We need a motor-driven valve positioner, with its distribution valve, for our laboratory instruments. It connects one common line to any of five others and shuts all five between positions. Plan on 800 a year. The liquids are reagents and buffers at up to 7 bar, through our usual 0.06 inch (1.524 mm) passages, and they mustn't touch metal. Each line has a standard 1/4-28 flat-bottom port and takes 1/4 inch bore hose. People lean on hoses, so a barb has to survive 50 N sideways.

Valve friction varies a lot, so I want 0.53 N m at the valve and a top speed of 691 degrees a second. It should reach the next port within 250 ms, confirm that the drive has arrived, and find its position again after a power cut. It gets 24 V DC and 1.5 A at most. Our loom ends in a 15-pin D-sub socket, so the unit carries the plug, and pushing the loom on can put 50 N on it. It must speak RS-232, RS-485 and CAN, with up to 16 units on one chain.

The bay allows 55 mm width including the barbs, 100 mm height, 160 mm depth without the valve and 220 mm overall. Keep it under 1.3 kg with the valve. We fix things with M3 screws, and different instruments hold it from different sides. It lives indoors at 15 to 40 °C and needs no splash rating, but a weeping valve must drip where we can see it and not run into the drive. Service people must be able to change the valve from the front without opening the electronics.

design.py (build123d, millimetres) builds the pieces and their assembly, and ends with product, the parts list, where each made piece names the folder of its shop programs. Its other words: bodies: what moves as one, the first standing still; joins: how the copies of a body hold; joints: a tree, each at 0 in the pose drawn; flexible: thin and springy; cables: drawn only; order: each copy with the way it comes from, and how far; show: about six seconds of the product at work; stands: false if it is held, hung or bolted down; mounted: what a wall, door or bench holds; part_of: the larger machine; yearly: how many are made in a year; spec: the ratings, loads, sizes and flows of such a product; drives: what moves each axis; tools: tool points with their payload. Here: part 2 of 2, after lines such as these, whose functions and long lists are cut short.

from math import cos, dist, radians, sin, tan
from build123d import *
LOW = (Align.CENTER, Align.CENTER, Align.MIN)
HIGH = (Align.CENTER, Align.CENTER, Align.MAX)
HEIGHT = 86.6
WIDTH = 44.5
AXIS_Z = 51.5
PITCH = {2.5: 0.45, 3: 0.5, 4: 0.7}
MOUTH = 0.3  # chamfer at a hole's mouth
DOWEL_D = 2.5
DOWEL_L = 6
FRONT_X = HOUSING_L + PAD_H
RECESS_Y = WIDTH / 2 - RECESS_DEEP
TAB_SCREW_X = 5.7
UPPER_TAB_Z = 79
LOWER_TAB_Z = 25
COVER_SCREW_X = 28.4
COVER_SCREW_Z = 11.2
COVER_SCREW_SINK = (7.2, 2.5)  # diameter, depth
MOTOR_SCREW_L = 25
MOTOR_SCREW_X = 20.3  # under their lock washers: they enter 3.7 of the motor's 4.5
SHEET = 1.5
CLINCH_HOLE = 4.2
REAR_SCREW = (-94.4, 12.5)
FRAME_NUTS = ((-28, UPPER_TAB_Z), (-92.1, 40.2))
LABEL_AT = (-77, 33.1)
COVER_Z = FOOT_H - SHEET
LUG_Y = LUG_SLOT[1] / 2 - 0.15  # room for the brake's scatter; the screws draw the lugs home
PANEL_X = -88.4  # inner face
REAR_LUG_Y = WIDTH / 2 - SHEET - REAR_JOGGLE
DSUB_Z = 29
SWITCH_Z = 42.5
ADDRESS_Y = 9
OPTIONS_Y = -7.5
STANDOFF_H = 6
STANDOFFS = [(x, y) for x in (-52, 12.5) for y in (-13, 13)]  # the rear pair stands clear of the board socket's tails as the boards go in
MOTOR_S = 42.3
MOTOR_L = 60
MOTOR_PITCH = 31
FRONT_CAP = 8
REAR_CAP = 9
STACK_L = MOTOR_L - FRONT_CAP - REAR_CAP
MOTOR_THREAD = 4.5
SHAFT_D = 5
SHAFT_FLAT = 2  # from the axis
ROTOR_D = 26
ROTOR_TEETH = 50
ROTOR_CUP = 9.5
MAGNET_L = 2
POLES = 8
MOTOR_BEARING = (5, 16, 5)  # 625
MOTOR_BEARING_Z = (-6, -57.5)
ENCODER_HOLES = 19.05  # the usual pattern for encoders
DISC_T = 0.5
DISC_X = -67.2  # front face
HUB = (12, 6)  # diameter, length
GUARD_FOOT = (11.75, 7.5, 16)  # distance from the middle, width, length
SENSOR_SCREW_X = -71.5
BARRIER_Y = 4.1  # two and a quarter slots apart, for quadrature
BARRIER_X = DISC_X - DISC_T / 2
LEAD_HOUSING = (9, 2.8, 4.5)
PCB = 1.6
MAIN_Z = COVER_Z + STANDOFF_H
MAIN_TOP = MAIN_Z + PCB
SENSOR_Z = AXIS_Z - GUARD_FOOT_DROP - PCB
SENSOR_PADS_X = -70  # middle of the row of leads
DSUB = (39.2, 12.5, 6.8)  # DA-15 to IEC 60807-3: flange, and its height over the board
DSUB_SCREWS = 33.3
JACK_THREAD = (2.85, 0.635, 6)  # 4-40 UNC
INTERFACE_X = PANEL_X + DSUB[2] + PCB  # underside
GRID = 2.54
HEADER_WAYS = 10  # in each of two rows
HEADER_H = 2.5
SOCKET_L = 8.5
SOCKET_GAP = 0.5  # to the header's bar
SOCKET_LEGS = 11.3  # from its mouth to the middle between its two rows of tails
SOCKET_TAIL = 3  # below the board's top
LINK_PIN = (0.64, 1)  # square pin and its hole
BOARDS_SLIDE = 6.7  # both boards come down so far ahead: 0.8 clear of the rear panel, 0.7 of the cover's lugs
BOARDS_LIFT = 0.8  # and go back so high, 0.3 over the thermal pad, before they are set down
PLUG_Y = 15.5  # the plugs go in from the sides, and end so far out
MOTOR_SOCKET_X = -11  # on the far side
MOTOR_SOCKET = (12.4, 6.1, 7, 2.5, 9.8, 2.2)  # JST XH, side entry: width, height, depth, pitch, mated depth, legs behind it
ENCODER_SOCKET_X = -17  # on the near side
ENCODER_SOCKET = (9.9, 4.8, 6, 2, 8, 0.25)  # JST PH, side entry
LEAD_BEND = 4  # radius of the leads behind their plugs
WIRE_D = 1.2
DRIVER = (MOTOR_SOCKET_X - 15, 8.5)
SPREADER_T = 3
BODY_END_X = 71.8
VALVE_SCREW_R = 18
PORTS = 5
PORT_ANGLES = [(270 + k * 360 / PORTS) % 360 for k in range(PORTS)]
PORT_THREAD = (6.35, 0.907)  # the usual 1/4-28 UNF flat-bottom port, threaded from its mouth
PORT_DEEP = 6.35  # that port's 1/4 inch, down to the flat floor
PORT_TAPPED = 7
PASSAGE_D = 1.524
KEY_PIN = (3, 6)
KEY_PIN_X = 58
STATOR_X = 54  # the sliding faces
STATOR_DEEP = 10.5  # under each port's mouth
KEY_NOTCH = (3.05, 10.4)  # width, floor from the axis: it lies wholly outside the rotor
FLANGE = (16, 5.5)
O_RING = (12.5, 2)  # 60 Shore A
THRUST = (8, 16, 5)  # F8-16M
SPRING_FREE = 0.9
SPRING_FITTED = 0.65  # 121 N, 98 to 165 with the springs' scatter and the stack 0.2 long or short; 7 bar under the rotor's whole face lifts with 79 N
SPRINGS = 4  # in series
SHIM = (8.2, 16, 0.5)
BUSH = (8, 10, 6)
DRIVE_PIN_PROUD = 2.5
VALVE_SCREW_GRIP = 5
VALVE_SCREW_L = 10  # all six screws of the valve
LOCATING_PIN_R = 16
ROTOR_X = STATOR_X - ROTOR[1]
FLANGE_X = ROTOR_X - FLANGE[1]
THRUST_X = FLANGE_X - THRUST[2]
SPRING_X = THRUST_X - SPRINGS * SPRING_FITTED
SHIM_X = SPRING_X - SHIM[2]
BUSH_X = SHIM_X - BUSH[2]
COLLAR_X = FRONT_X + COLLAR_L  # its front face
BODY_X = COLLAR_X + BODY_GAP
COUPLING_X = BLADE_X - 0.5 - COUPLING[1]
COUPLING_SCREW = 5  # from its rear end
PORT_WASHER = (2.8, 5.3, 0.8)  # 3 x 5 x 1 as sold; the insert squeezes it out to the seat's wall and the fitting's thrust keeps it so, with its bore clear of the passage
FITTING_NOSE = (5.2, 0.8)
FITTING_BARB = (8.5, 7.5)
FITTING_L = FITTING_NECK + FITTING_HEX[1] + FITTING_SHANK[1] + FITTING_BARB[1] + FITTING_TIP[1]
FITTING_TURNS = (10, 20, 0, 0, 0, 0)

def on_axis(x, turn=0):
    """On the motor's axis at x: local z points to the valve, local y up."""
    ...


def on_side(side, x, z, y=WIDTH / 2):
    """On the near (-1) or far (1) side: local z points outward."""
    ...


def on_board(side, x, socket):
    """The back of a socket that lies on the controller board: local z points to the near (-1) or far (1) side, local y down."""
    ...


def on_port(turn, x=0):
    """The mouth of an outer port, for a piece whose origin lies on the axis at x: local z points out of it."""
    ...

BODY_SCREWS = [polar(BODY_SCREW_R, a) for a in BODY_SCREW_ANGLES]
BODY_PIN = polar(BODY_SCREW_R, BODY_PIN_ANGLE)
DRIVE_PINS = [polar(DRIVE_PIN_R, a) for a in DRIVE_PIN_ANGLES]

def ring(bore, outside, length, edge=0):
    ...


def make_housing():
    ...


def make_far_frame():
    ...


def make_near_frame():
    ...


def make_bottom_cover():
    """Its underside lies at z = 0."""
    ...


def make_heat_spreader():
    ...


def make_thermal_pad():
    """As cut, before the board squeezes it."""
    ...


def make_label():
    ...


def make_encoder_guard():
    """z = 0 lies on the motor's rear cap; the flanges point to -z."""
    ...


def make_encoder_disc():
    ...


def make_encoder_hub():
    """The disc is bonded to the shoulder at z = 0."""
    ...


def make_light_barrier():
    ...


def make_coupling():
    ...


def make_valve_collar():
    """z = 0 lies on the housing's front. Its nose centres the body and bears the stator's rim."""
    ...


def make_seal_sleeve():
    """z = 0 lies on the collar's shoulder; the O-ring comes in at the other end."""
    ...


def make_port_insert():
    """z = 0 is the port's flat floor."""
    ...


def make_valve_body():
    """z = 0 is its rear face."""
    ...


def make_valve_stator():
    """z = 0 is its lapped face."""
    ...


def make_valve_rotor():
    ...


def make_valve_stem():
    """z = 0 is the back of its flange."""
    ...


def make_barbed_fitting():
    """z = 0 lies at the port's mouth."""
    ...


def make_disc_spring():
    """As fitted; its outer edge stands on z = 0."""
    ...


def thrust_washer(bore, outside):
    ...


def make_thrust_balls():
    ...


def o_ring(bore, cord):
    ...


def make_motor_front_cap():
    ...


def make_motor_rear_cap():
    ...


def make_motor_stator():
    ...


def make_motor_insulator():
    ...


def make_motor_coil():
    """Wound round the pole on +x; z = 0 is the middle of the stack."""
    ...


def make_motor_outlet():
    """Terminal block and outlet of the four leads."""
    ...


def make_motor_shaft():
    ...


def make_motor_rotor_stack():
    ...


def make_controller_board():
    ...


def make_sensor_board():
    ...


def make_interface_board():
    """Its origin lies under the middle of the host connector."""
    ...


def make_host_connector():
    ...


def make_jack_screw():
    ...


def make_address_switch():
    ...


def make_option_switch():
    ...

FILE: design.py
def make_board_header():
    with BuildPart() as header:
        Box(HEADER_WAYS * GRID, 2 * GRID, HEADER_H, align=LOW)
        with GridLocations(GRID, GRID, HEADER_WAYS, 2):
            Box(LINK_PIN[0], LINK_PIN[0], HEADER_H + 6, align=LOW)
    return header.part


def make_board_socket():
    """Its mouth lies at z = 0; its legs bend down toward -y, through the board."""
    pin = LINK_PIN[0]
    with BuildPart() as socket:
        Box(HEADER_WAYS * GRID + 0.4, 2 * GRID, SOCKET_L, align=LOW)
        with GridLocations(GRID, GRID, HEADER_WAYS, 2):
            Box(0.7, 0.7, 6.5, align=LOW, mode=Mode.SUBTRACT)
        for row in (-GRID / 2, GRID / 2):
            with Locations((0, row, SOCKET_LEGS + row + pin / 2)), GridLocations(GRID, 0, HEADER_WAYS, 1):
                Box(pin, pin, SOCKET_LEGS + row + pin / 2 - SOCKET_L, align=HIGH)
                Box(pin, row + GRID + SOCKET_TAIL, pin, align=(Align.CENTER, Align.MAX, Align.MAX))
    return socket.part


def make_lead_housing():
    """Holds the encoder cable's leads by their insulation, under the sensor board."""
    with BuildPart() as housing:
        Box(*LEAD_HOUSING, align=HIGH)
        with Locations((0, 0, -LEAD_HOUSING[2])), GridLocations(ENCODER_SOCKET[3], 0, 4, 1):
            Box(WIRE_D + 0.2, WIRE_D + 0.4, 2, align=LOW, mode=Mode.SUBTRACT)
    return housing.part


def wire_socket(width, height, depth, pitch, mated, legs):
    """A shrouded four-way header that lies on its +y wall and opens toward +z; the slots in the other wall key the plug."""
    with BuildPart() as socket:
        Box(width, height, depth, align=LOW)
        with Locations((0, 0, 2)):
            Box(width - 1.4, height - 1.4, depth, align=LOW, mode=Mode.SUBTRACT)
            with Locations((0, -height / 2)), GridLocations(3 * pitch, 0, 2, 1):
                Box(1, 2, depth, align=LOW, mode=Mode.SUBTRACT)
        with Locations((0, 0, -legs)), GridLocations(pitch, 0, 4, 1):
            Box(0.64, 0.64, legs + depth - 1, align=LOW)
            Box(0.64, height / 2, 0.64, align=(Align.CENTER, Align.MIN, Align.CENTER))
    return socket.part


def wire_plug(width, height, depth, pitch, mated, legs):
    with BuildPart() as plug:
        with Locations((0, 0, 2)):
            Box(width - 1.5, height - 1.5, mated - 2, align=LOW)
            with Locations((0, 0.8 - height / 2)), GridLocations(3 * pitch, 0, 2, 1):
                Box(0.9, 1.4, mated - 2, align=LOW)
        with Locations((0, 0, mated)):
            Box(width - 0.4, height - 1.5, 1, align=HIGH)
        with GridLocations(pitch, 0, 4, 1):
            Box(0.6, 0.6, depth - 0.5, align=LOW, mode=Mode.SUBTRACT)
    return plug.part


# Standard fasteners

def pan_screw(d, length):
    """ISO 7045, cross recess."""
    head, rim, tall = {2.5: (5, 0.94, 2.1), 3: (5.6, 1.08, 2.4)}[d]
    with BuildPart() as screw:
        with BuildSketch(Plane.XZ):
            with BuildLine():
                Polyline((0.29 * head, tall), (0, tall), (0, -length), (0.38 * d, -length), (d / 2, 0.12 * d - length), (d / 2, 0), (head / 2, 0), (head / 2, rim))
                RadiusArc((head / 2, rim), (0.29 * head, tall), -0.4 * head)
            make_face()
        revolve(axis=Axis.Z)
        for plane in (Plane.XZ, Plane.YZ):
            with BuildSketch(plane):
                Polygon((-0.15 * d, 0.3 * tall), (0.15 * d, 0.3 * tall), (0.53 * d, tall), (-0.53 * d, tall), align=None)
            extrude(amount=0.12 * d, both=True, mode=Mode.SUBTRACT)
    return screw.part


def cap_screw(d, length):
    """ISO 4762."""
    head, key = {2.5: (4.5, 2), 3: (5.5, 2.5)}[d]
    with BuildPart() as screw:
        Cylinder(head / 2, d, align=LOW)
        Cylinder(d / 2, length, align=HIGH)
        ends = screw.edges().group_by(Axis.Z)
        chamfer(ends[0] + ends[-1], 0.1 * d)
        with BuildSketch(Plane.XY.offset(d)):
            RegularPolygon(key / 2, 6, major_radius=False)
        extrude(amount=-0.55 * d, mode=Mode.SUBTRACT)
    return screw.part


def set_screw(d, length):
    """ISO 4026."""
    with BuildPart() as screw:
        Cylinder(d / 2, length, align=HIGH)
        chamfer(screw.edges().group_by(Axis.Z)[0], 0.12 * d)
        with BuildSketch():
            RegularPolygon(d / 4, 6, major_radius=False)
        extrude(amount=-0.39 * length, mode=Mode.SUBTRACT)
    return screw.part


def dowel(d, length):
    with BuildPart() as pin:
        Cylinder(d / 2, length, align=LOW)
        chamfer(pin.edges().filter_by(GeomType.CIRCLE), 0.1 * d)
    return pin.part


def clinch_nut(d):
    with BuildPart() as nut:
        Cylinder(6.3 / 2, 1.5, align=LOW)
        Cylinder(CLINCH_HOLE / 2, 0.9, align=HIGH)
        Hole(d / 2)
    return nut.part


LOCK_WASHER = (3.1, 5.6, 1)  # DIN 7980


def make_lock_washer():
    with BuildPart() as washer:
        add(ring(*LOCK_WASHER))
        Box(LOCK_WASHER[1], 0.3, LOCK_WASHER[2], align=(Align.MIN, Align.CENTER, Align.MIN), mode=Mode.SUBTRACT)
    return washer.part


SIDES = (-1, 1)
FLIP = Rot(180, 0, 0)
MOTOR_HOLES = [(x * MOTOR_PITCH / 2, y * MOTOR_PITCH / 2) for x in SIDES for y in SIDES]
ROTOR_STACKS = [-FRONT_CAP - (k + 1) * ROTOR_CUP - (k + 1) // 2 * MAGNET_L - k // 2 for k in range(4)]
HUB_X = DISC_X - DISC_T
INTERFACE = Plane((INTERFACE_X, 0, DSUB_Z), (0, -1, 0), (-1, 0, 0)).location
HEADER = Plane((INTERFACE_X, 0, MAIN_TOP + GRID), (0, 1, 0), (1, 0, 0)).location
MOTOR_PLUG = on_board(1, MOTOR_SOCKET_X, MOTOR_SOCKET)
ENCODER_PLUG = on_board(-1, ENCODER_SOCKET_X, ENCODER_SOCKET)
MOUTHS = [on_axis(BODY_END_X), *[on_axis(0) * on_port(a) for a in PORT_ANGLES]]

if __name__ == "__main__":
    nut, small_nut, short_pan, small_pan = clinch_nut(3), clinch_nut(2.5), pan_screw(3, 6), pan_screw(2.5, 5)
    long_pan, tie_screw = pan_screw(3, 10), pan_screw(3, 53)
    motor_screw, valve_screw, pin = cap_screw(3, MOTOR_SCREW_L), cap_screw(2.5, VALVE_SCREW_L), dowel(DOWEL_D, DOWEL_L)
    standoff, washer, jack_screw = ring(3, CLINCH_HOLE, STANDOFF_H), make_lock_washer(), make_jack_screw()
    coil, insulator, rotor_stack = make_motor_coil(), make_motor_insulator(), make_motor_rotor_stack()
    magnet = ring(SHAFT_D - 0.01, ROTOR_D - 3, MAGNET_L)
    inner_ring, outer_ring = ring(SHAFT_D - 0.01, 8.5, MOTOR_BEARING[2]), ring(8.6, *MOTOR_BEARING[1:], MOUTH)
    port_washer, port_insert, fitting = ring(*PORT_WASHER), make_port_insert(), make_barbed_fitting()
    spring, barrier = make_disc_spring(), make_light_barrier()
    assembly = Compound(children=[
        Location() * make_housing(),  # Housing-1
        Location((0, -WIDTH / 2, 0), (90, 0, 0)) * make_near_frame(),  # Near frame-1
        Location((0, WIDTH / 2, 0), (90, 0, 0)) * make_far_frame(),  # Far frame-1
        Location((0, 0, COVER_Z)) * make_bottom_cover(),  # Bottom cover-1
        on_side(-1, *LABEL_AT) * make_label(),  # Label-1
        *[on_side(s, x, z, WIDTH / 2 - SHEET) * FLIP * nut for s in SIDES for x, z in FRAME_NUTS],  # Clinch nut
        *[on_side(s, COVER_SCREW_X, COVER_SCREW_Z, LUG_Y - SHEET) * FLIP * nut for s in SIDES],  # Clinch nut
        *[on_side(s, *REAR_SCREW, REAR_LUG_Y - SHEET) * FLIP * nut for s in SIDES],  # Clinch nut
        *[on_side(s, TAB_SCREW_X, z, RECESS_Y + SHEET) * short_pan for s in SIDES for z in (UPPER_TAB_Z, LOWER_TAB_Z)],  # Frame screw
        *[on_side(s, COVER_SCREW_X, COVER_SCREW_Z, WIDTH / 2 - COVER_SCREW_SINK[1]) * long_pan for s in SIDES],  # Front cover screw
        *[on_side(s, *REAR_SCREW, REAR_LUG_Y + SHEET) * washer for s in SIDES],  # Lock washer
        *[on_side(s, *REAR_SCREW, REAR_LUG_Y + SHEET + LOCK_WASHER[2]) * short_pan for s in SIDES],  # Rear cover screw

        on_axis(0) * make_motor_front_cap(),  # Motor front cap-1
        on_axis(0) * make_motor_stator(),  # Motor stator-1
        on_axis(0) * make_motor_rear_cap(),  # Motor rear cap-1
        on_axis(0) * make_motor_outlet(),  # Motor terminal block-1
        *[place * insulator for place in (on_axis(-FRONT_CAP), on_axis(REAR_CAP - MOTOR_L) * FLIP)],  # Motor insulator
        *[on_axis(-FRONT_CAP - STACK_L / 2, k * 360 / POLES) * coil for k in range(POLES)],  # Motor coil
        *[on_axis(2.6 - MOTOR_L) * Pos(x, y) * FLIP * tie_screw for x, y in MOTOR_HOLES],  # Motor tie screw
        *[on_axis(z) * outer_ring for z in MOTOR_BEARING_Z],  # Motor bearing outer ring
        *[on_axis(z) * inner_ring for z in MOTOR_BEARING_Z],  # Motor bearing inner ring
        on_axis(MOTOR_BEARING_Z[1] - 0.5) * ring(11.5, 15.8, 0.5),  # Motor wave washer-1
        on_axis(0) * make_motor_shaft(),  # Motor shaft-1
        *[on_axis(z, (k + 1) // 2 * 180 / ROTOR_TEETH) * rotor_stack for k, z in enumerate(ROTOR_STACKS)],  # Motor rotor stack
        *[on_axis(z - MAGNET_L) * magnet for z in ROTOR_STACKS[::2]],  # Motor magnet
        *[on_axis(MOTOR_SCREW_X) * Pos(x, y) * washer for x, y in MOTOR_HOLES],  # Lock washer
        *[on_axis(MOTOR_SCREW_X + LOCK_WASHER[2]) * Pos(x, y) * motor_screw for x, y in MOTOR_HOLES],  # Motor screw
        on_axis(COUPLING_X) * make_coupling(),  # Coupling-1
        Location((COUPLING_X + COUPLING_SCREW, 0, AXIS_Z + SHAFT_FLAT + 5)) * set_screw(4, 5),  # Coupling set screw-1

        on_axis(-MOTOR_L) * make_encoder_guard(),  # Encoder guard-1
        *[Location((SENSOR_SCREW_X, s * GUARD_FOOT[0], SENSOR_Z + PCB + SHEET)) * small_nut for s in SIDES],  # Guard nut
        *[on_axis(-MOTOR_L - SHEET) * Pos(s * ENCODER_HOLES / 2, 0) * FLIP * small_pan for s in SIDES],  # Encoder screw
        *[Location((SENSOR_SCREW_X, s * GUARD_FOOT[0], SENSOR_Z)) * FLIP * small_pan for s in SIDES],  # Encoder screw
        on_axis(HUB_X) * make_encoder_hub(),  # Encoder hub-1
        on_axis(HUB_X) * make_encoder_disc(),  # Encoder disc-1
        Location((HUB_X - HUB[1] / 2, 0, AXIS_Z + SHAFT_FLAT + 4)) * set_screw(3, 4),  # Hub set screw-1
        Location((0, 0, SENSOR_Z)) * make_sensor_board(),  # Sensor board-1
        *[Location((BARRIER_X, s * BARRIER_Y, SENSOR_Z + PCB)) * barrier for s in SIDES],  # Light barrier
        Location((SENSOR_PADS_X, 0, SENSOR_Z)) * make_lead_housing(),  # Lead housing-1

        *[Location((x, y, COVER_Z)) * standoff for x, y in STANDOFFS],  # Standoff
        Location((0, 0, COVER_Z + SHEET)) * make_heat_spreader(),  # Heat spreader-1
        Location((*DRIVER, COVER_Z + SHEET + SPREADER_T)) * make_thermal_pad(),  # Thermal pad-1
        Location((0, 0, MAIN_Z)) * make_controller_board(),  # Controller board-1
        *[Location((x, y, MAIN_TOP)) * short_pan for x, y in STANDOFFS],  # Board screw
        HEADER * Pos(0, 0, HEADER_H + SOCKET_GAP) * make_board_socket(),  # Board socket-1
        MOTOR_PLUG * wire_socket(*MOTOR_SOCKET),  # Motor socket-1
        MOTOR_PLUG * wire_plug(*MOTOR_SOCKET),  # Motor plug-1
        ENCODER_PLUG * wire_socket(*ENCODER_SOCKET),  # Encoder socket-1
        ENCODER_PLUG * wire_plug(*ENCODER_SOCKET),  # Encoder plug-1
        INTERFACE * make_interface_board(),  # Interface board-1
        HEADER * make_board_header(),  # Board header-1
        INTERFACE * Pos(0, 0, PCB) * make_host_connector(),  # Host connector-1
        INTERFACE * Pos(-ADDRESS_Y, SWITCH_Z - DSUB_Z, PCB) * make_address_switch(),  # Address switch-1
        INTERFACE * Pos(-OPTIONS_Y, SWITCH_Z - DSUB_Z, PCB) * make_option_switch(),  # Option switch-1
        *[INTERFACE * Pos(s * DSUB_SCREWS / 2, 0, PCB + DSUB[2] + SHEET) * jack_screw for s in SIDES],  # Jack screw

        on_axis(FRONT_X) * make_valve_collar(),  # Valve collar-1
        on_axis(FRONT_X - DOWEL_L / 2) * Pos(0, LOCATING_PIN_R) * pin,  # Dowel pin-1
        on_axis(BUSH_X) * ring(*BUSH, MOUTH),  # Stem bush-1
        on_axis(FLANGE_X) * make_seal_sleeve(),  # Seal sleeve-1
        on_axis(SHIM_X) * ring(*SHIM),  # Spring washer-1
        *[on_axis(SPRING_X + (k + k % 2) * SPRING_FITTED) * Rot(180 * (k % 2), 0, 0) * spring for k in range(SPRINGS)],  # Disc spring
        on_axis(THRUST_X) * thrust_washer(THRUST[0] + 0.2, THRUST[1]),  # Thrust housing washer-1
        on_axis(THRUST_X) * make_thrust_balls(),  # Thrust balls-1
        on_axis(FLANGE_X) * FLIP * thrust_washer(THRUST[0], THRUST[1] - 0.2),  # Thrust shaft washer-1
        on_axis(FLANGE_X) * make_valve_stem(),  # Valve stem-1
        on_axis(FLANGE_X + FLANGE[1] / 2) * o_ring(*O_RING),  # Stem seal-1
        *[on_axis(ROTOR_X + DRIVE_PIN_PROUD - DOWEL_L) * Pos(x, y) * pin for x, y in DRIVE_PINS],  # Dowel pin
        on_axis(COLLAR_X - DOWEL_L / 2) * Pos(*BODY_PIN) * pin,  # Dowel pin-4
        on_axis(ROTOR_X) * make_valve_rotor(),  # Valve rotor-1
        on_axis(STATOR_X) * make_valve_stator(),  # Valve stator-1
        on_axis(BODY_X) * make_valve_body(),  # Valve body-1
        Location((KEY_PIN_X, 0, AXIS_Z + KEY_NOTCH[1] + 0.2)) * dowel(*KEY_PIN),  # Key pin-1
        *[on_axis(COLLAR_X - VALVE_SCREW_GRIP) * Pos(x, y) * FLIP * valve_screw for x, y in BODY_SCREWS],  # Valve screw
        *[on_axis(FRONT_X + VALVE_SCREW_GRIP) * Pos(s * VALVE_SCREW_R, 0) * valve_screw for s in SIDES],  # Valve screw
        *[mouth * Pos(0, 0, -STATOR_DEEP) * port_washer for mouth in MOUTHS],  # Port washer
        *[mouth * Pos(0, 0, -PORT_DEEP) * port_insert for mouth in MOUTHS],  # Port insert
        *[mouth * Rot(0, 0, turn) * fitting for mouth, turn in zip(MOUTHS, FITTING_TURNS)],  # Barbed fitting
    ])


def copies(name, first, last=None):
    """Name-1 to Name-first, or Name-first to Name-last."""
    return [f"{name}-{k}" for k in (range(first, last + 1) if last else range(1, first + 1))]


def put(names, way=None, travel=20):
    step = {"put": [names] if isinstance(names, str) else names}
    return {**step, "from": list(way), "travel": travel} if way else step


def thread(male, d, pitch, start, end):
    return {"male": male, "d": d, "pitch": pitch, "from": list(start), "to": list(end)}


def port_thread(place):
    return thread(False, *PORT_THREAD, *[(place * Pos(0, 0, -deep)).position for deep in (0, PORT_TAPPED)])


def into_plug(side, x, socket):
    """A lead's last bend, down and into the back of its plug."""
    z = MAIN_TOP + socket[1] / 2
    return [["base", [x, side * (PLUG_Y + LEAD_BEND), z + LEAD_BEND], DOWN], ["base", [x, side * PLUG_Y, z], [0, -side, 0]]]


def motor_lead(k):
    """From the motor's outlet, along under its stack, and in a loop over the socket that lets the plug be drawn."""
    x, y, z = MOTOR_SOCKET_X - (k - 1.5) * MOTOR_SOCKET[3], (k - 1.5) * 1.6, AXIS_Z - MOTOR_S / 2 - 2.3
    loop = 2 * LEAD_BEND
    return [["base", [REAR_CAP - MOTOR_L, y, z], AHEAD], ["base", [x - loop, y, z], AHEAD], ["base", [x, y + loop, z], FAR], *into_plug(1, x, MOTOR_SOCKET)]


def encoder_lead(k):
    """From the sensor board, in an arch along the motor's lower corner and down to its plug."""
    step, way = (k - 1.5) * WIRE_D, (k - 1.5) * ENCODER_SOCKET[3]
    return [["base", [SENSOR_PADS_X + way, 0, SENSOR_Z - LEAD_HOUSING[2]], DOWN], ["base", [-62 + step, -9, 20.6 + step], [0.6, -0.8, 0]],
            ["base", [-51, -18.5, 28.2 + step], [0.9, -0.15, 0.4]], ["base", [-35, -19.6, 31.6 + step], AHEAD],
            *into_plug(-1, ENCODER_SOCKET_X + way, ENCODER_SOCKET)]


AHEAD, BACK, UP, DOWN, NEAR, FAR = [1, 0, 0], [-1, 0, 0], [0, 0, 1], [0, 0, -1], [0, -1, 0], [0, 1, 0]
MOTOR = "high-torque NEMA 17 stepper motor, 42 x 60, double D shaft 5, 0.85 N m, 1.5 A, 3 ohm, 8 mH"
BEARING = "stainless thrust ball bearing SF8-16M, 8 x 16 x 5"
MOTOR_STILL = ["Motor front cap-1", "Motor stator-1", "Motor rear cap-1", "Motor terminal block-1", "Motor wave washer-1", *copies("Motor insulator", 2),
               *copies("Motor coil", POLES), *copies("Motor tie screw", 4), *copies("Motor bearing outer ring", 2)]
MOTOR_TURNING = ["Motor shaft-1", *copies("Motor rotor stack", 4), *copies("Motor magnet", 2), *copies("Motor bearing inner ring", 2)]
BARB_MOUTH = FITTING_L - 1
STEP = 360 / PORTS

product = {
    "name": "Rotary valve positioner, high torque",
    "yearly": 800,
    "part_of": "laboratory instrument",
    "stands": False,
    "mounted": ["Housing-1"],
    "pieces": {
        "Housing": {"folder": "housing", "material": "aluminium 6061-T6", "finish": "black anodised"},
        "Near frame": {"folder": "near_frame", "material": "steel DC01", "finish": "zinc steel"},
        "Far frame": {"folder": "far_frame", "material": "steel DC01", "finish": "zinc steel"},
        "Bottom cover": {"folder": "bottom_cover", "material": "steel DC01", "finish": "zinc steel"},
        "Encoder guard": {"folder": "encoder_guard", "material": "steel DC01", "finish": "zinc steel"},
        "Heat spreader": {"folder": "heat_spreader", "material": "aluminium 5052-H32", "finish": "aluminium"},
        "Encoder disc": {"folder": "encoder_disc", "material": "stainless steel 304", "finish": "blackened steel"},
        "Encoder hub": {"folder": "encoder_hub", "material": "aluminium 6061-T6", "finish": "aluminium"},
        "Coupling": {"folder": "coupling", "material": "stainless steel 303", "finish": "stainless steel"},
        "Valve collar": {"folder": "valve_collar", "material": "aluminium 6061-T6", "finish": "black anodised"},
        "Seal sleeve": {"folder": "seal_sleeve", "material": "stainless steel 316", "finish": "stainless steel"},

        "Port insert": {"folder": "port_insert", "material": "PCTFE", "finish": "white plastic"},
        # The body only carries the threads: each fitting seals on the insert that is its port's floor
        "Valve body": {"folder": "valve_body", "material": "aluminium 6061-T6", "finish": "black anodised",
                       "threads": [port_thread(place) for place in (Pos(0, 0, BODY_END_X - BODY_X), *[on_port(a, BODY_X) for a in PORT_ANGLES])]},
        "Valve stem": {"folder": "valve_stem", "material": "stainless steel 303", "finish": "stainless steel"},
        "Controller board": {"folder": "controller_board", "material": "FR4", "finish": "green"},
        "Interface board": {"folder": "interface_board", "material": "FR4", "finish": "green"},
        "Sensor board": {"folder": "sensor_board", "material": "FR4", "finish": "green"},

        "Motor front cap": {"bought": MOTOR, "material": "die-cast aluminium", "finish": "black paint", "grams": 24,
                            "threads": [thread(False, 3, PITCH[3], (x, y, 0), (x, y, -MOTOR_THREAD)) for x, y in MOTOR_HOLES]},
        "Motor rear cap": {"bought": MOTOR, "material": "die-cast aluminium", "finish": "black paint", "grams": 27,
                           "threads": [thread(False, 2.5, PITCH[2.5], (s * ENCODER_HOLES / 2, 0, -MOTOR_L), (s * ENCODER_HOLES / 2, 0, 5 - MOTOR_L)) for s in SIDES]},
        "Motor stator": {"bought": MOTOR, "material": "laminated steel", "finish": "black paint", "grams": 250},
        "Motor coil": {"bought": MOTOR, "material": "copper", "finish": "copper", "grams": 5},
        "Motor insulator": {"bought": MOTOR, "material": "PA6", "finish": "white plastic", "grams": 0.4},
        "Motor terminal block": {"bought": MOTOR, "material": "PA6", "finish": "black plastic", "grams": 0.6},
        "Motor tie screw": {"bought": MOTOR, "material": "steel", "finish": "zinc steel", "grams": 3},
        "Motor bearing outer ring": {"bought": MOTOR, "material": "bearing steel 100Cr6", "finish": "ground steel", "grams": 3.5},
        "Motor bearing inner ring": {"bought": MOTOR, "material": "bearing steel 100Cr6", "finish": "ground steel", "grams": 1.4},
        "Motor wave washer": {"bought": MOTOR, "material": "spring steel", "finish": "blackened steel", "grams": 0.2},
        "Motor shaft": {"bought": MOTOR, "material": "stainless steel 303", "finish": "ground steel", "grams": 14},
        "Motor rotor stack": {"bought": MOTOR, "material": "laminated steel", "finish": "ground steel", "grams": 30},
        "Motor magnet": {"bought": MOTOR, "material": "NdFeB", "finish": "nickel", "grams": 5},

        # No stock parts: a ceramics supplier fires, grinds and laps them to these sizes
        "Valve stator": {"bought": "lapped alumina valve stator 24 x 7.3, six holes", "material": "alumina ceramic", "finish": "ivory ceramic", "grams": 10.4},
        "Valve rotor": {"bought": "lapped alumina valve disc 15 x 4, raised face 12, one groove", "material": "alumina ceramic", "finish": "ivory ceramic", "grams": 2.5},
        "Disc spring": {"bought": f"stainless disc spring DIN 2093 C, 16 x 8.2 x 0.4, free height {SPRING_FREE}", "material": "stainless spring steel 301", "finish": "stainless steel", "grams": 0.47, "flexible": True},
        "Spring washer": {"bought": "hard stainless shim ring 8.2 x 16 x 0.5", "material": "stainless spring steel 301", "finish": "ground steel", "grams": 0.6},
        "Thrust housing washer": {"bought": BEARING, "material": "stainless steel 440C", "finish": "ground steel", "grams": 1.6},
        "Thrust balls": {"bought": BEARING, "material": "stainless steel 440C", "finish": "bright steel", "grams": 0.9},
        "Thrust shaft washer": {"bought": BEARING, "material": "stainless steel 440C", "finish": "ground steel", "grams": 1.6},
        "Stem bush": {"bought": "wrapped composite bush 8 x 10 x 6", "material": "steel, bronze and PTFE", "finish": "tin", "grams": 1.2},
        "Stem seal": {"bought": "ORING 12.5x2, 60 Shore A", "material": "rubber FKM"},
        "Port washer": {"bought": "flat PTFE sealing washer for 1/4-28 ports, 3 x 5 x 1", "material": "PTFE", "finish": "white plastic", "grams": 0.03},
        # Unfilled and tough: 50 N across a barb puts 58 MPa of its 100 on the thread's root, which bends for good at about 144 N
        "Barbed fitting": {"bought": "short hose barb fitting 1/4-28 UNF for flat-bottom ports, stud 8, hexagon 9.5 x 4.5, hose 1/4 inch, straight, black PEEK", "material": "PEEK", "finish": "black plastic", "grams": 1.2,
                           "threads": [thread(True, *PORT_THREAD, (0, 0, PORT_THREAD[1]), (0, 0, FITTING_NOSE[1] - PORT_DEEP))]},

        "Light barrier": {"bought": "slotted photo-interrupter, gap 3, slit 0.4, LED 20 mA, phototransistor 0.5 mA at least", "material": "PC", "finish": "black plastic", "grams": 0.2},
        "Host connector": {"bought": "D-sub plug DA-15, upright for boards, 4-40 inserts, 5 A", "material": "tinned steel and PBT", "finish": "tin", "grams": 8,
                           "threads": [thread(False, *JACK_THREAD[:2], (s * DSUB_SCREWS / 2, 0, DSUB[2]), (s * DSUB_SCREWS / 2, 0, 1)) for s in SIDES]},
        "Jack screw": {"bought": "D-sub jack screw 4-40 UNC, hexagon 4.75 x 4.8", "material": "brass", "finish": "nickel", "grams": 0.9,
                       "threads": [thread(True, *JACK_THREAD[:2], (0, 0, 0), (0, 0, -JACK_THREAD[2]))]},
        "Address switch": {"bought": "rotary code switch SH-7050, hexadecimal, 16 positions", "material": "PPS", "finish": "grey plastic", "grams": 0.4},
        "Option switch": {"bought": "DIP switch, 4 ways, 2.54 mm pitch", "material": "PBT", "finish": "red plastic", "grams": 0.5},
        "Board header": {"bought": "board-to-board plug, 20 ways in two rows, 2.54 mm pitch, 3 A", "material": "PBT and brass", "finish": "black plastic", "grams": 1.2},
        "Board socket": {"bought": "board-to-board socket, angled, 20 ways in two rows, 2.54 mm pitch, 3 A", "material": "PBT and bronze", "finish": "black plastic", "grams": 1.8},
        "Motor socket": {"bought": "JST XH header S4B-XH-A, side entry, 4 ways, 3 A", "material": "PA6", "finish": "black plastic", "grams": 0.4},
        "Motor plug": {"bought": "JST XH plug XHP-4 with crimp contacts, 3 A", "material": "PA6", "finish": "black plastic", "grams": 0.4},
        "Encoder socket": {"bought": "JST PH header S4B-PH-K, side entry, 4 ways, 2 A", "material": "PA6", "finish": "black plastic", "grams": 0.2},
        "Encoder plug": {"bought": "JST PH plug PHR-4 with crimp contacts, 2 A", "material": "PA6", "finish": "black plastic", "grams": 0.2},
        "Lead housing": {"bought": "board-in crimp housing, 4 ways, 2 mm pitch, 2 A", "material": "PA6", "finish": "white plastic", "grams": 0.2},
        "Thermal pad": {"bought": "soft thermal gap pad 14 x 16 x 2, 3 W/m K, insulating, self-adhesive", "material": "silicone", "finish": "grey rubber", "grams": 1.3},
        "Label": {"bought": "self-adhesive polyester label 19 x 38", "material": "PET", "finish": "white plastic", "grams": 0.1},

        "Clinch nut": {"bought": "CLINCH M3"},
        "Guard nut": {"bought": "CLINCH M2.5"},
        "Standoff": {"bought": "STANDOFF M3x6"},
        "Frame screw": {"bought": "ISO7045 M3x6", "finish": "zinc steel"},
        "Front cover screw": {"bought": "ISO7045 M3x10", "finish": "zinc steel"},
        "Rear cover screw": {"bought": "ISO7045 M3x6", "finish": "zinc steel"},
        "Lock washer": {"bought": "spring lock washer M3, DIN 7980, square section, 3.1 x 5.6 x 1", "material": "spring steel", "finish": "zinc steel", "grams": 0.1},
        "Board screw": {"bought": "ISO7045 M3x6", "finish": "zinc steel"},
        "Encoder screw": {"bought": "ISO7045 M2.5x5", "finish": "zinc steel"},
        "Motor screw": {"bought": "ISO4762 M3x25"},
        "Valve screw": {"bought": "ISO4762 M2.5x10", "material": "stainless steel 304", "finish": "stainless steel"},
        "Coupling set screw": {"bought": "ISO4026 M4x5 with locking patch", "material": "stainless steel 304", "finish": "stainless steel"},
        "Hub set screw": {"bought": "ISO4026 M3x4 with locking patch", "material": "stainless steel 304", "finish": "stainless steel"},
        "Dowel pin": {"bought": "ISO2338 2.5x6", "material": "stainless steel 304", "finish": "stainless steel"},
        "Key pin": {"bought": "knurled pin 3 x 6, half-length knurl 3.15", "material": "stainless steel 304", "finish": "stainless steel", "grams": 0.3},
    },
    "bodies": {
        "base": ["Housing-1"],
        "rotor": [*MOTOR_TURNING, "Coupling-1", "Coupling set screw-1", "Encoder hub-1", "Encoder disc-1", "Hub set screw-1",
                  "Valve stem-1", "Stem seal-1", "Thrust shaft washer-1", *copies("Dowel pin", 2, 3), "Valve rotor-1"],
    },
    "joins": [
        # Nuts and standoffs clinch: the sheet flows into an undercut that is not drawn
        *[[nut, "Encoder guard-1", "press"] for nut in copies("Guard nut", 2)],
        *[[nut, "Near frame-1", "press"] for nut in copies("Clinch nut", 2)],
        *[[nut, "Far frame-1", "press"] for nut in copies("Clinch nut", 3, 4)],
        *[[part, "Bottom cover-1", "press"] for part in copies("Clinch nut", 5, 8) + copies("Standoff", 4)],
        ["Label-1", "Near frame-1", "glue"],
        ["Encoder disc-1", "Encoder hub-1", "glue"],
        ["Heat spreader-1", "Bottom cover-1", "glue"],  # a film of heat-conducting adhesive
        ["Thermal pad-1", "Heat spreader-1", "glue"],
        *[[part, "Sensor board-1", "solder"] for part in (*copies("Light barrier", 2), "Lead housing-1")],
        *[[part, "Controller board-1", "solder"] for part in ("Board socket-1", "Motor socket-1", "Encoder socket-1")],
        *[[part, "Interface board-1", "solder"] for part in ("Board header-1", "Host connector-1", "Address switch-1", "Option switch-1")],
        # The plugs hold by their contacts and a friction lock
        ["Motor plug-1", "Motor socket-1", "press"],
        ["Encoder plug-1", "Encoder socket-1", "press"],
        ["Stem bush-1", "Valve collar-1", "press"],  # sold oversize, drawn as fitted
        *[[pin, "Valve collar-1", "press"] for pin in ("Dowel pin-1", "Dowel pin-4")],
        *[[pin, "Valve stem-1", "press"] for pin in copies("Dowel pin", 2, 3)],
        ["Seal sleeve-1", "Valve collar-1", "press"],  # wet with sealant, which keeps leaks out of the seat
        *[[part, "Valve body-1", "press"] for part in ("Key pin-1", *copies("Port insert", PORTS + 1))],
    ],
    "joints": [{"name": "valve", "type": "hinge", "on": "base", "moves": "rotor", "at": [0, 0, AXIS_Z], "axis": AHEAD}],
    # Direct drive: 0.53 N m at the valve, 115.2 rpm at most. The motor holds 0.85 N m with 1.5 A in both phases. Microsteps of 1.5 A rms (2.1 A crest) keep that
    #   field at every angle; less 20% for saturation, detent and iron loss it pulls 0.68. At 115.2 rpm the hot windings take 17 V of the 24, and the unit 28 W of its 36.
    # The faces rub with 121 N at a radius of 4.1, the stem's seal with 29 N at 8.1. Breaking away takes 0.21 N m: faces 0.15 (friction 0.3), greased seal 0.05 (0.2),
    #   bearing and speeding up 0.01. With both dry (0.5 and 0.7) it takes 0.42, and 0.51 if the springs also press with their greatest 165 N.
    # Flats, set screws, the blade and the drive pins clock the home mark to the lowest port; the final test stores the last degree or two in the controller's memory.
    "drives": [{"joint": "valve", "by": ["Motor stator-1", "Motor rotor stack-1"], "rated": 0.53, "peak": 0.65, "speed": 691, "brake": False}],
    "tools": [{"on": "Valve rotor-1", "at": [STATOR_X, 0, AXIS_Z], "payload_kg": 0}],
    # 24 V, 1.5 A: from the host through the host connector, the interface board and the board header to the controller's fuse F1, polarity guard Q1 and clamp D1;
    #   it feeds the stepper driver U2, which chops 1.5 A rms (2.1 A crest) a phase into the motor through the motor plug and four leads, and 0.5 A at standstill.
    #   Hot, U2 loses 2.6 W while it steps and 0.5 W at rest. Vias, thermal pad, heat spreader and bottom cover give it 19 to 24 K/W to still air:
    #   indexing without a pause in 60 C air under the motor, its junction stays below 125 C of the 150 that it may reach.
    # 5 V, 0.5 A: step-down converter U3, from 24 V; it feeds U4.
    # 3.3 V, 0.2 A: regulator U4; it feeds the controller U1, the memory, the RS-232, RS-485 and CAN transceivers,
    #   and through the grey cable (3.3 V, A, B, ground) the two light barriers, which U1 reads on a timer's inputs.
    # The TVS arrays D4 (RS-485) and D5 (CAN) clamp both buses at the board socket, ahead of their transceivers.
    # The RS-485 transceiver U6 reads an idle bus as high, and R13 keeps its driver off the bus while U1 is in reset.
    # The address and option switches reach U1 through the board header. There is no brake, fan or stop button: the host cuts the 24 V.
    "cables": [
        *[{"d": WIRE_D, "finish": f"{colour} plastic", "through": motor_lead(k)} for k, colour in enumerate(("black", "green", "red", "blue"))],
        *[{"d": WIRE_D, "finish": "grey plastic", "through": encoder_lead(k)} for k in range(4)],
    ],
    "order": [
        put("Housing-1"),
        {"group": "drive", "steps": [
            put(MOTOR_STILL + MOTOR_TURNING),
            put("Coupling-1", AHEAD), put("Coupling set screw-1", UP),
            {"group": "guard", "steps": [put("Encoder guard-1"), put(copies("Guard nut", 2), UP, 4)]},
            put("@guard", BACK), put(copies("Encoder screw", 2), BACK),
            {"group": "code wheel", "steps": [put("Encoder hub-1"), put("Encoder disc-1", AHEAD, 5)]},
            put("@code wheel", BACK), put("Hub set screw-1", UP, 25),
            {"group": "sensor", "steps": [put("Sensor board-1"), put(copies("Light barrier", 2), UP, 5), put("Lead housing-1", DOWN, 5)]},
            put("@sensor", DOWN), put(copies("Encoder screw", 3, 4), DOWN),
        ]},
        put("@drive", BACK, 35),
        put(copies("Lock washer", 3, 6), AHEAD, 25), put(copies("Motor screw", 4), AHEAD, 50),
        {"group": "electronics", "steps": [
            put("Bottom cover-1"),
            put(copies("Standoff", 4), DOWN, 10),
            put(["Clinch nut-5", "Clinch nut-7"], FAR, 4), put(["Clinch nut-6", "Clinch nut-8"], NEAR, 4),
            put("Heat spreader-1", UP, 50), put("Thermal pad-1", UP, 50),
            # The two boards are plugged together in the open, and go in as one
            {"group": "boards", "steps": [
                put("Controller board-1"), put(["Board socket-1", "Motor socket-1", "Encoder socket-1"], UP, 10),
                {"group": "interface", "steps": [
                    put("Interface board-1"), put(["Host connector-1", "Address switch-1", "Option switch-1"], BACK, 10), put("Board header-1", AHEAD, 10)]},
                put("@interface", BACK, 10)]},
            {"put": ["@boards"], "path": [[0, 0, BOARDS_LIFT], [BOARDS_SLIDE, 0, 0], [0, 0, 50]]},
            put(copies("Jack screw", 2), BACK), put(copies("Board screw", 4), UP),
        ]},
        put("@electronics", DOWN, 55),
        put("Front cover screw-1", NEAR), put("Front cover screw-2", FAR),
        put("Motor plug-1", FAR), put("Encoder plug-1", NEAR),
        {"group": "far side", "steps": [put("Far frame-1"), put(copies("Clinch nut", 3, 4), NEAR, 5)]},
        put("@far side", FAR, 35),
        put([*copies("Frame screw", 3, 4), "Lock washer-2"], FAR), put("Rear cover screw-2", FAR),
        {"group": "near side", "steps": [put("Near frame-1"), put(copies("Clinch nut", 2), FAR, 5)]},
        put("@near side", NEAR, 35),
        put([*copies("Frame screw", 2), "Lock washer-1"], NEAR), put("Rear cover screw-1", NEAR),
        # The valve is stacked in its body, which stands with its ports down; every piece comes from above
        {"group": "valve", "steps": [
            put("Valve body-1"), put("Key pin-1", UP, 10),
            put("Valve stator-1", BACK),
            put("Valve rotor-1", BACK),
            {"group": "stem", "steps": [put("Valve stem-1"), put(copies("Dowel pin", 2, 3), AHEAD, 10), put("Stem seal-1", AHEAD, 10)]},
            put("@stem", BACK),
            put(["Thrust housing washer-1", "Thrust balls-1", "Thrust shaft washer-1"], BACK, 30),
            *[put(spring, BACK, 25) for spring in copies("Disc spring", SPRINGS)[::-1]],
            put("Spring washer-1", BACK, 25),
            {"group": "collar", "steps": [put("Valve collar-1"), put(["Stem bush-1", "Dowel pin-1"], BACK), put(["Seal sleeve-1", "Dowel pin-4"], AHEAD, 12)]},
            put("@collar", BACK, 40),
            put(copies("Valve screw", 4), BACK, 35),
        ]},
        put("@valve", AHEAD, 25),
        put(copies("Valve screw", 5, 6), AHEAD, 45),
        *[put(f"{name}-{k}", Plane(mouth).z_dir, 40) for k, mouth in enumerate(MOUTHS, 1) for name in ("Port washer", "Port insert", "Barbed fitting")],
        put("Label-1", NEAR, 5),
    ],
    "show": [
        *[step for k in range(1, PORTS + 1) for step in ({"move": {"valve": k * STEP}, "seconds": 0.5}, {"move": {"valve": k * STEP}, "seconds": 0.3})],
        {"move": {"valve": 2 * STEP}, "seconds": 1},
        {"move": {"valve": 0}, "seconds": 1},
    ],
    "spec": {
        "size": [None, None, HEIGHT],
        "grams": 1120,
        "volts": 24,
        "watts": 36,
        "mates": [["Housing-1", "NEMA 17"], ["Valve body-1", "1/4-28"]],
        # The drive's rating; a hand across a barb; the host's plug going on
        "loads": [{"joint": "valve", "newton_metres": 0.53},
                  {"on": "Barbed fitting-1", "newtons": 50, "way": DOWN, "at": [BODY_END_X + BARB_MOUTH - FITTING_BARB[1] / 2, 0, AXIS_Z]},
                  {"on": "Host connector-1", "newtons": 50, "way": AHEAD, "at": [PANEL_X, 0, DSUB_Z]}],
        "flows": [{"of": "water", "bar": 7, "bore": PASSAGE_D, "in": [BODY_END_X + BARB_MOUTH, 0, AXIS_Z], "out": list((mouth * Pos(0, 0, BARB_MOUTH)).position),
                   "open": {"valve": k * STEP}, "shut": {"valve": (k + 0.5) * STEP}} for k, mouth in enumerate(MOUTHS[1:])],
    },
}
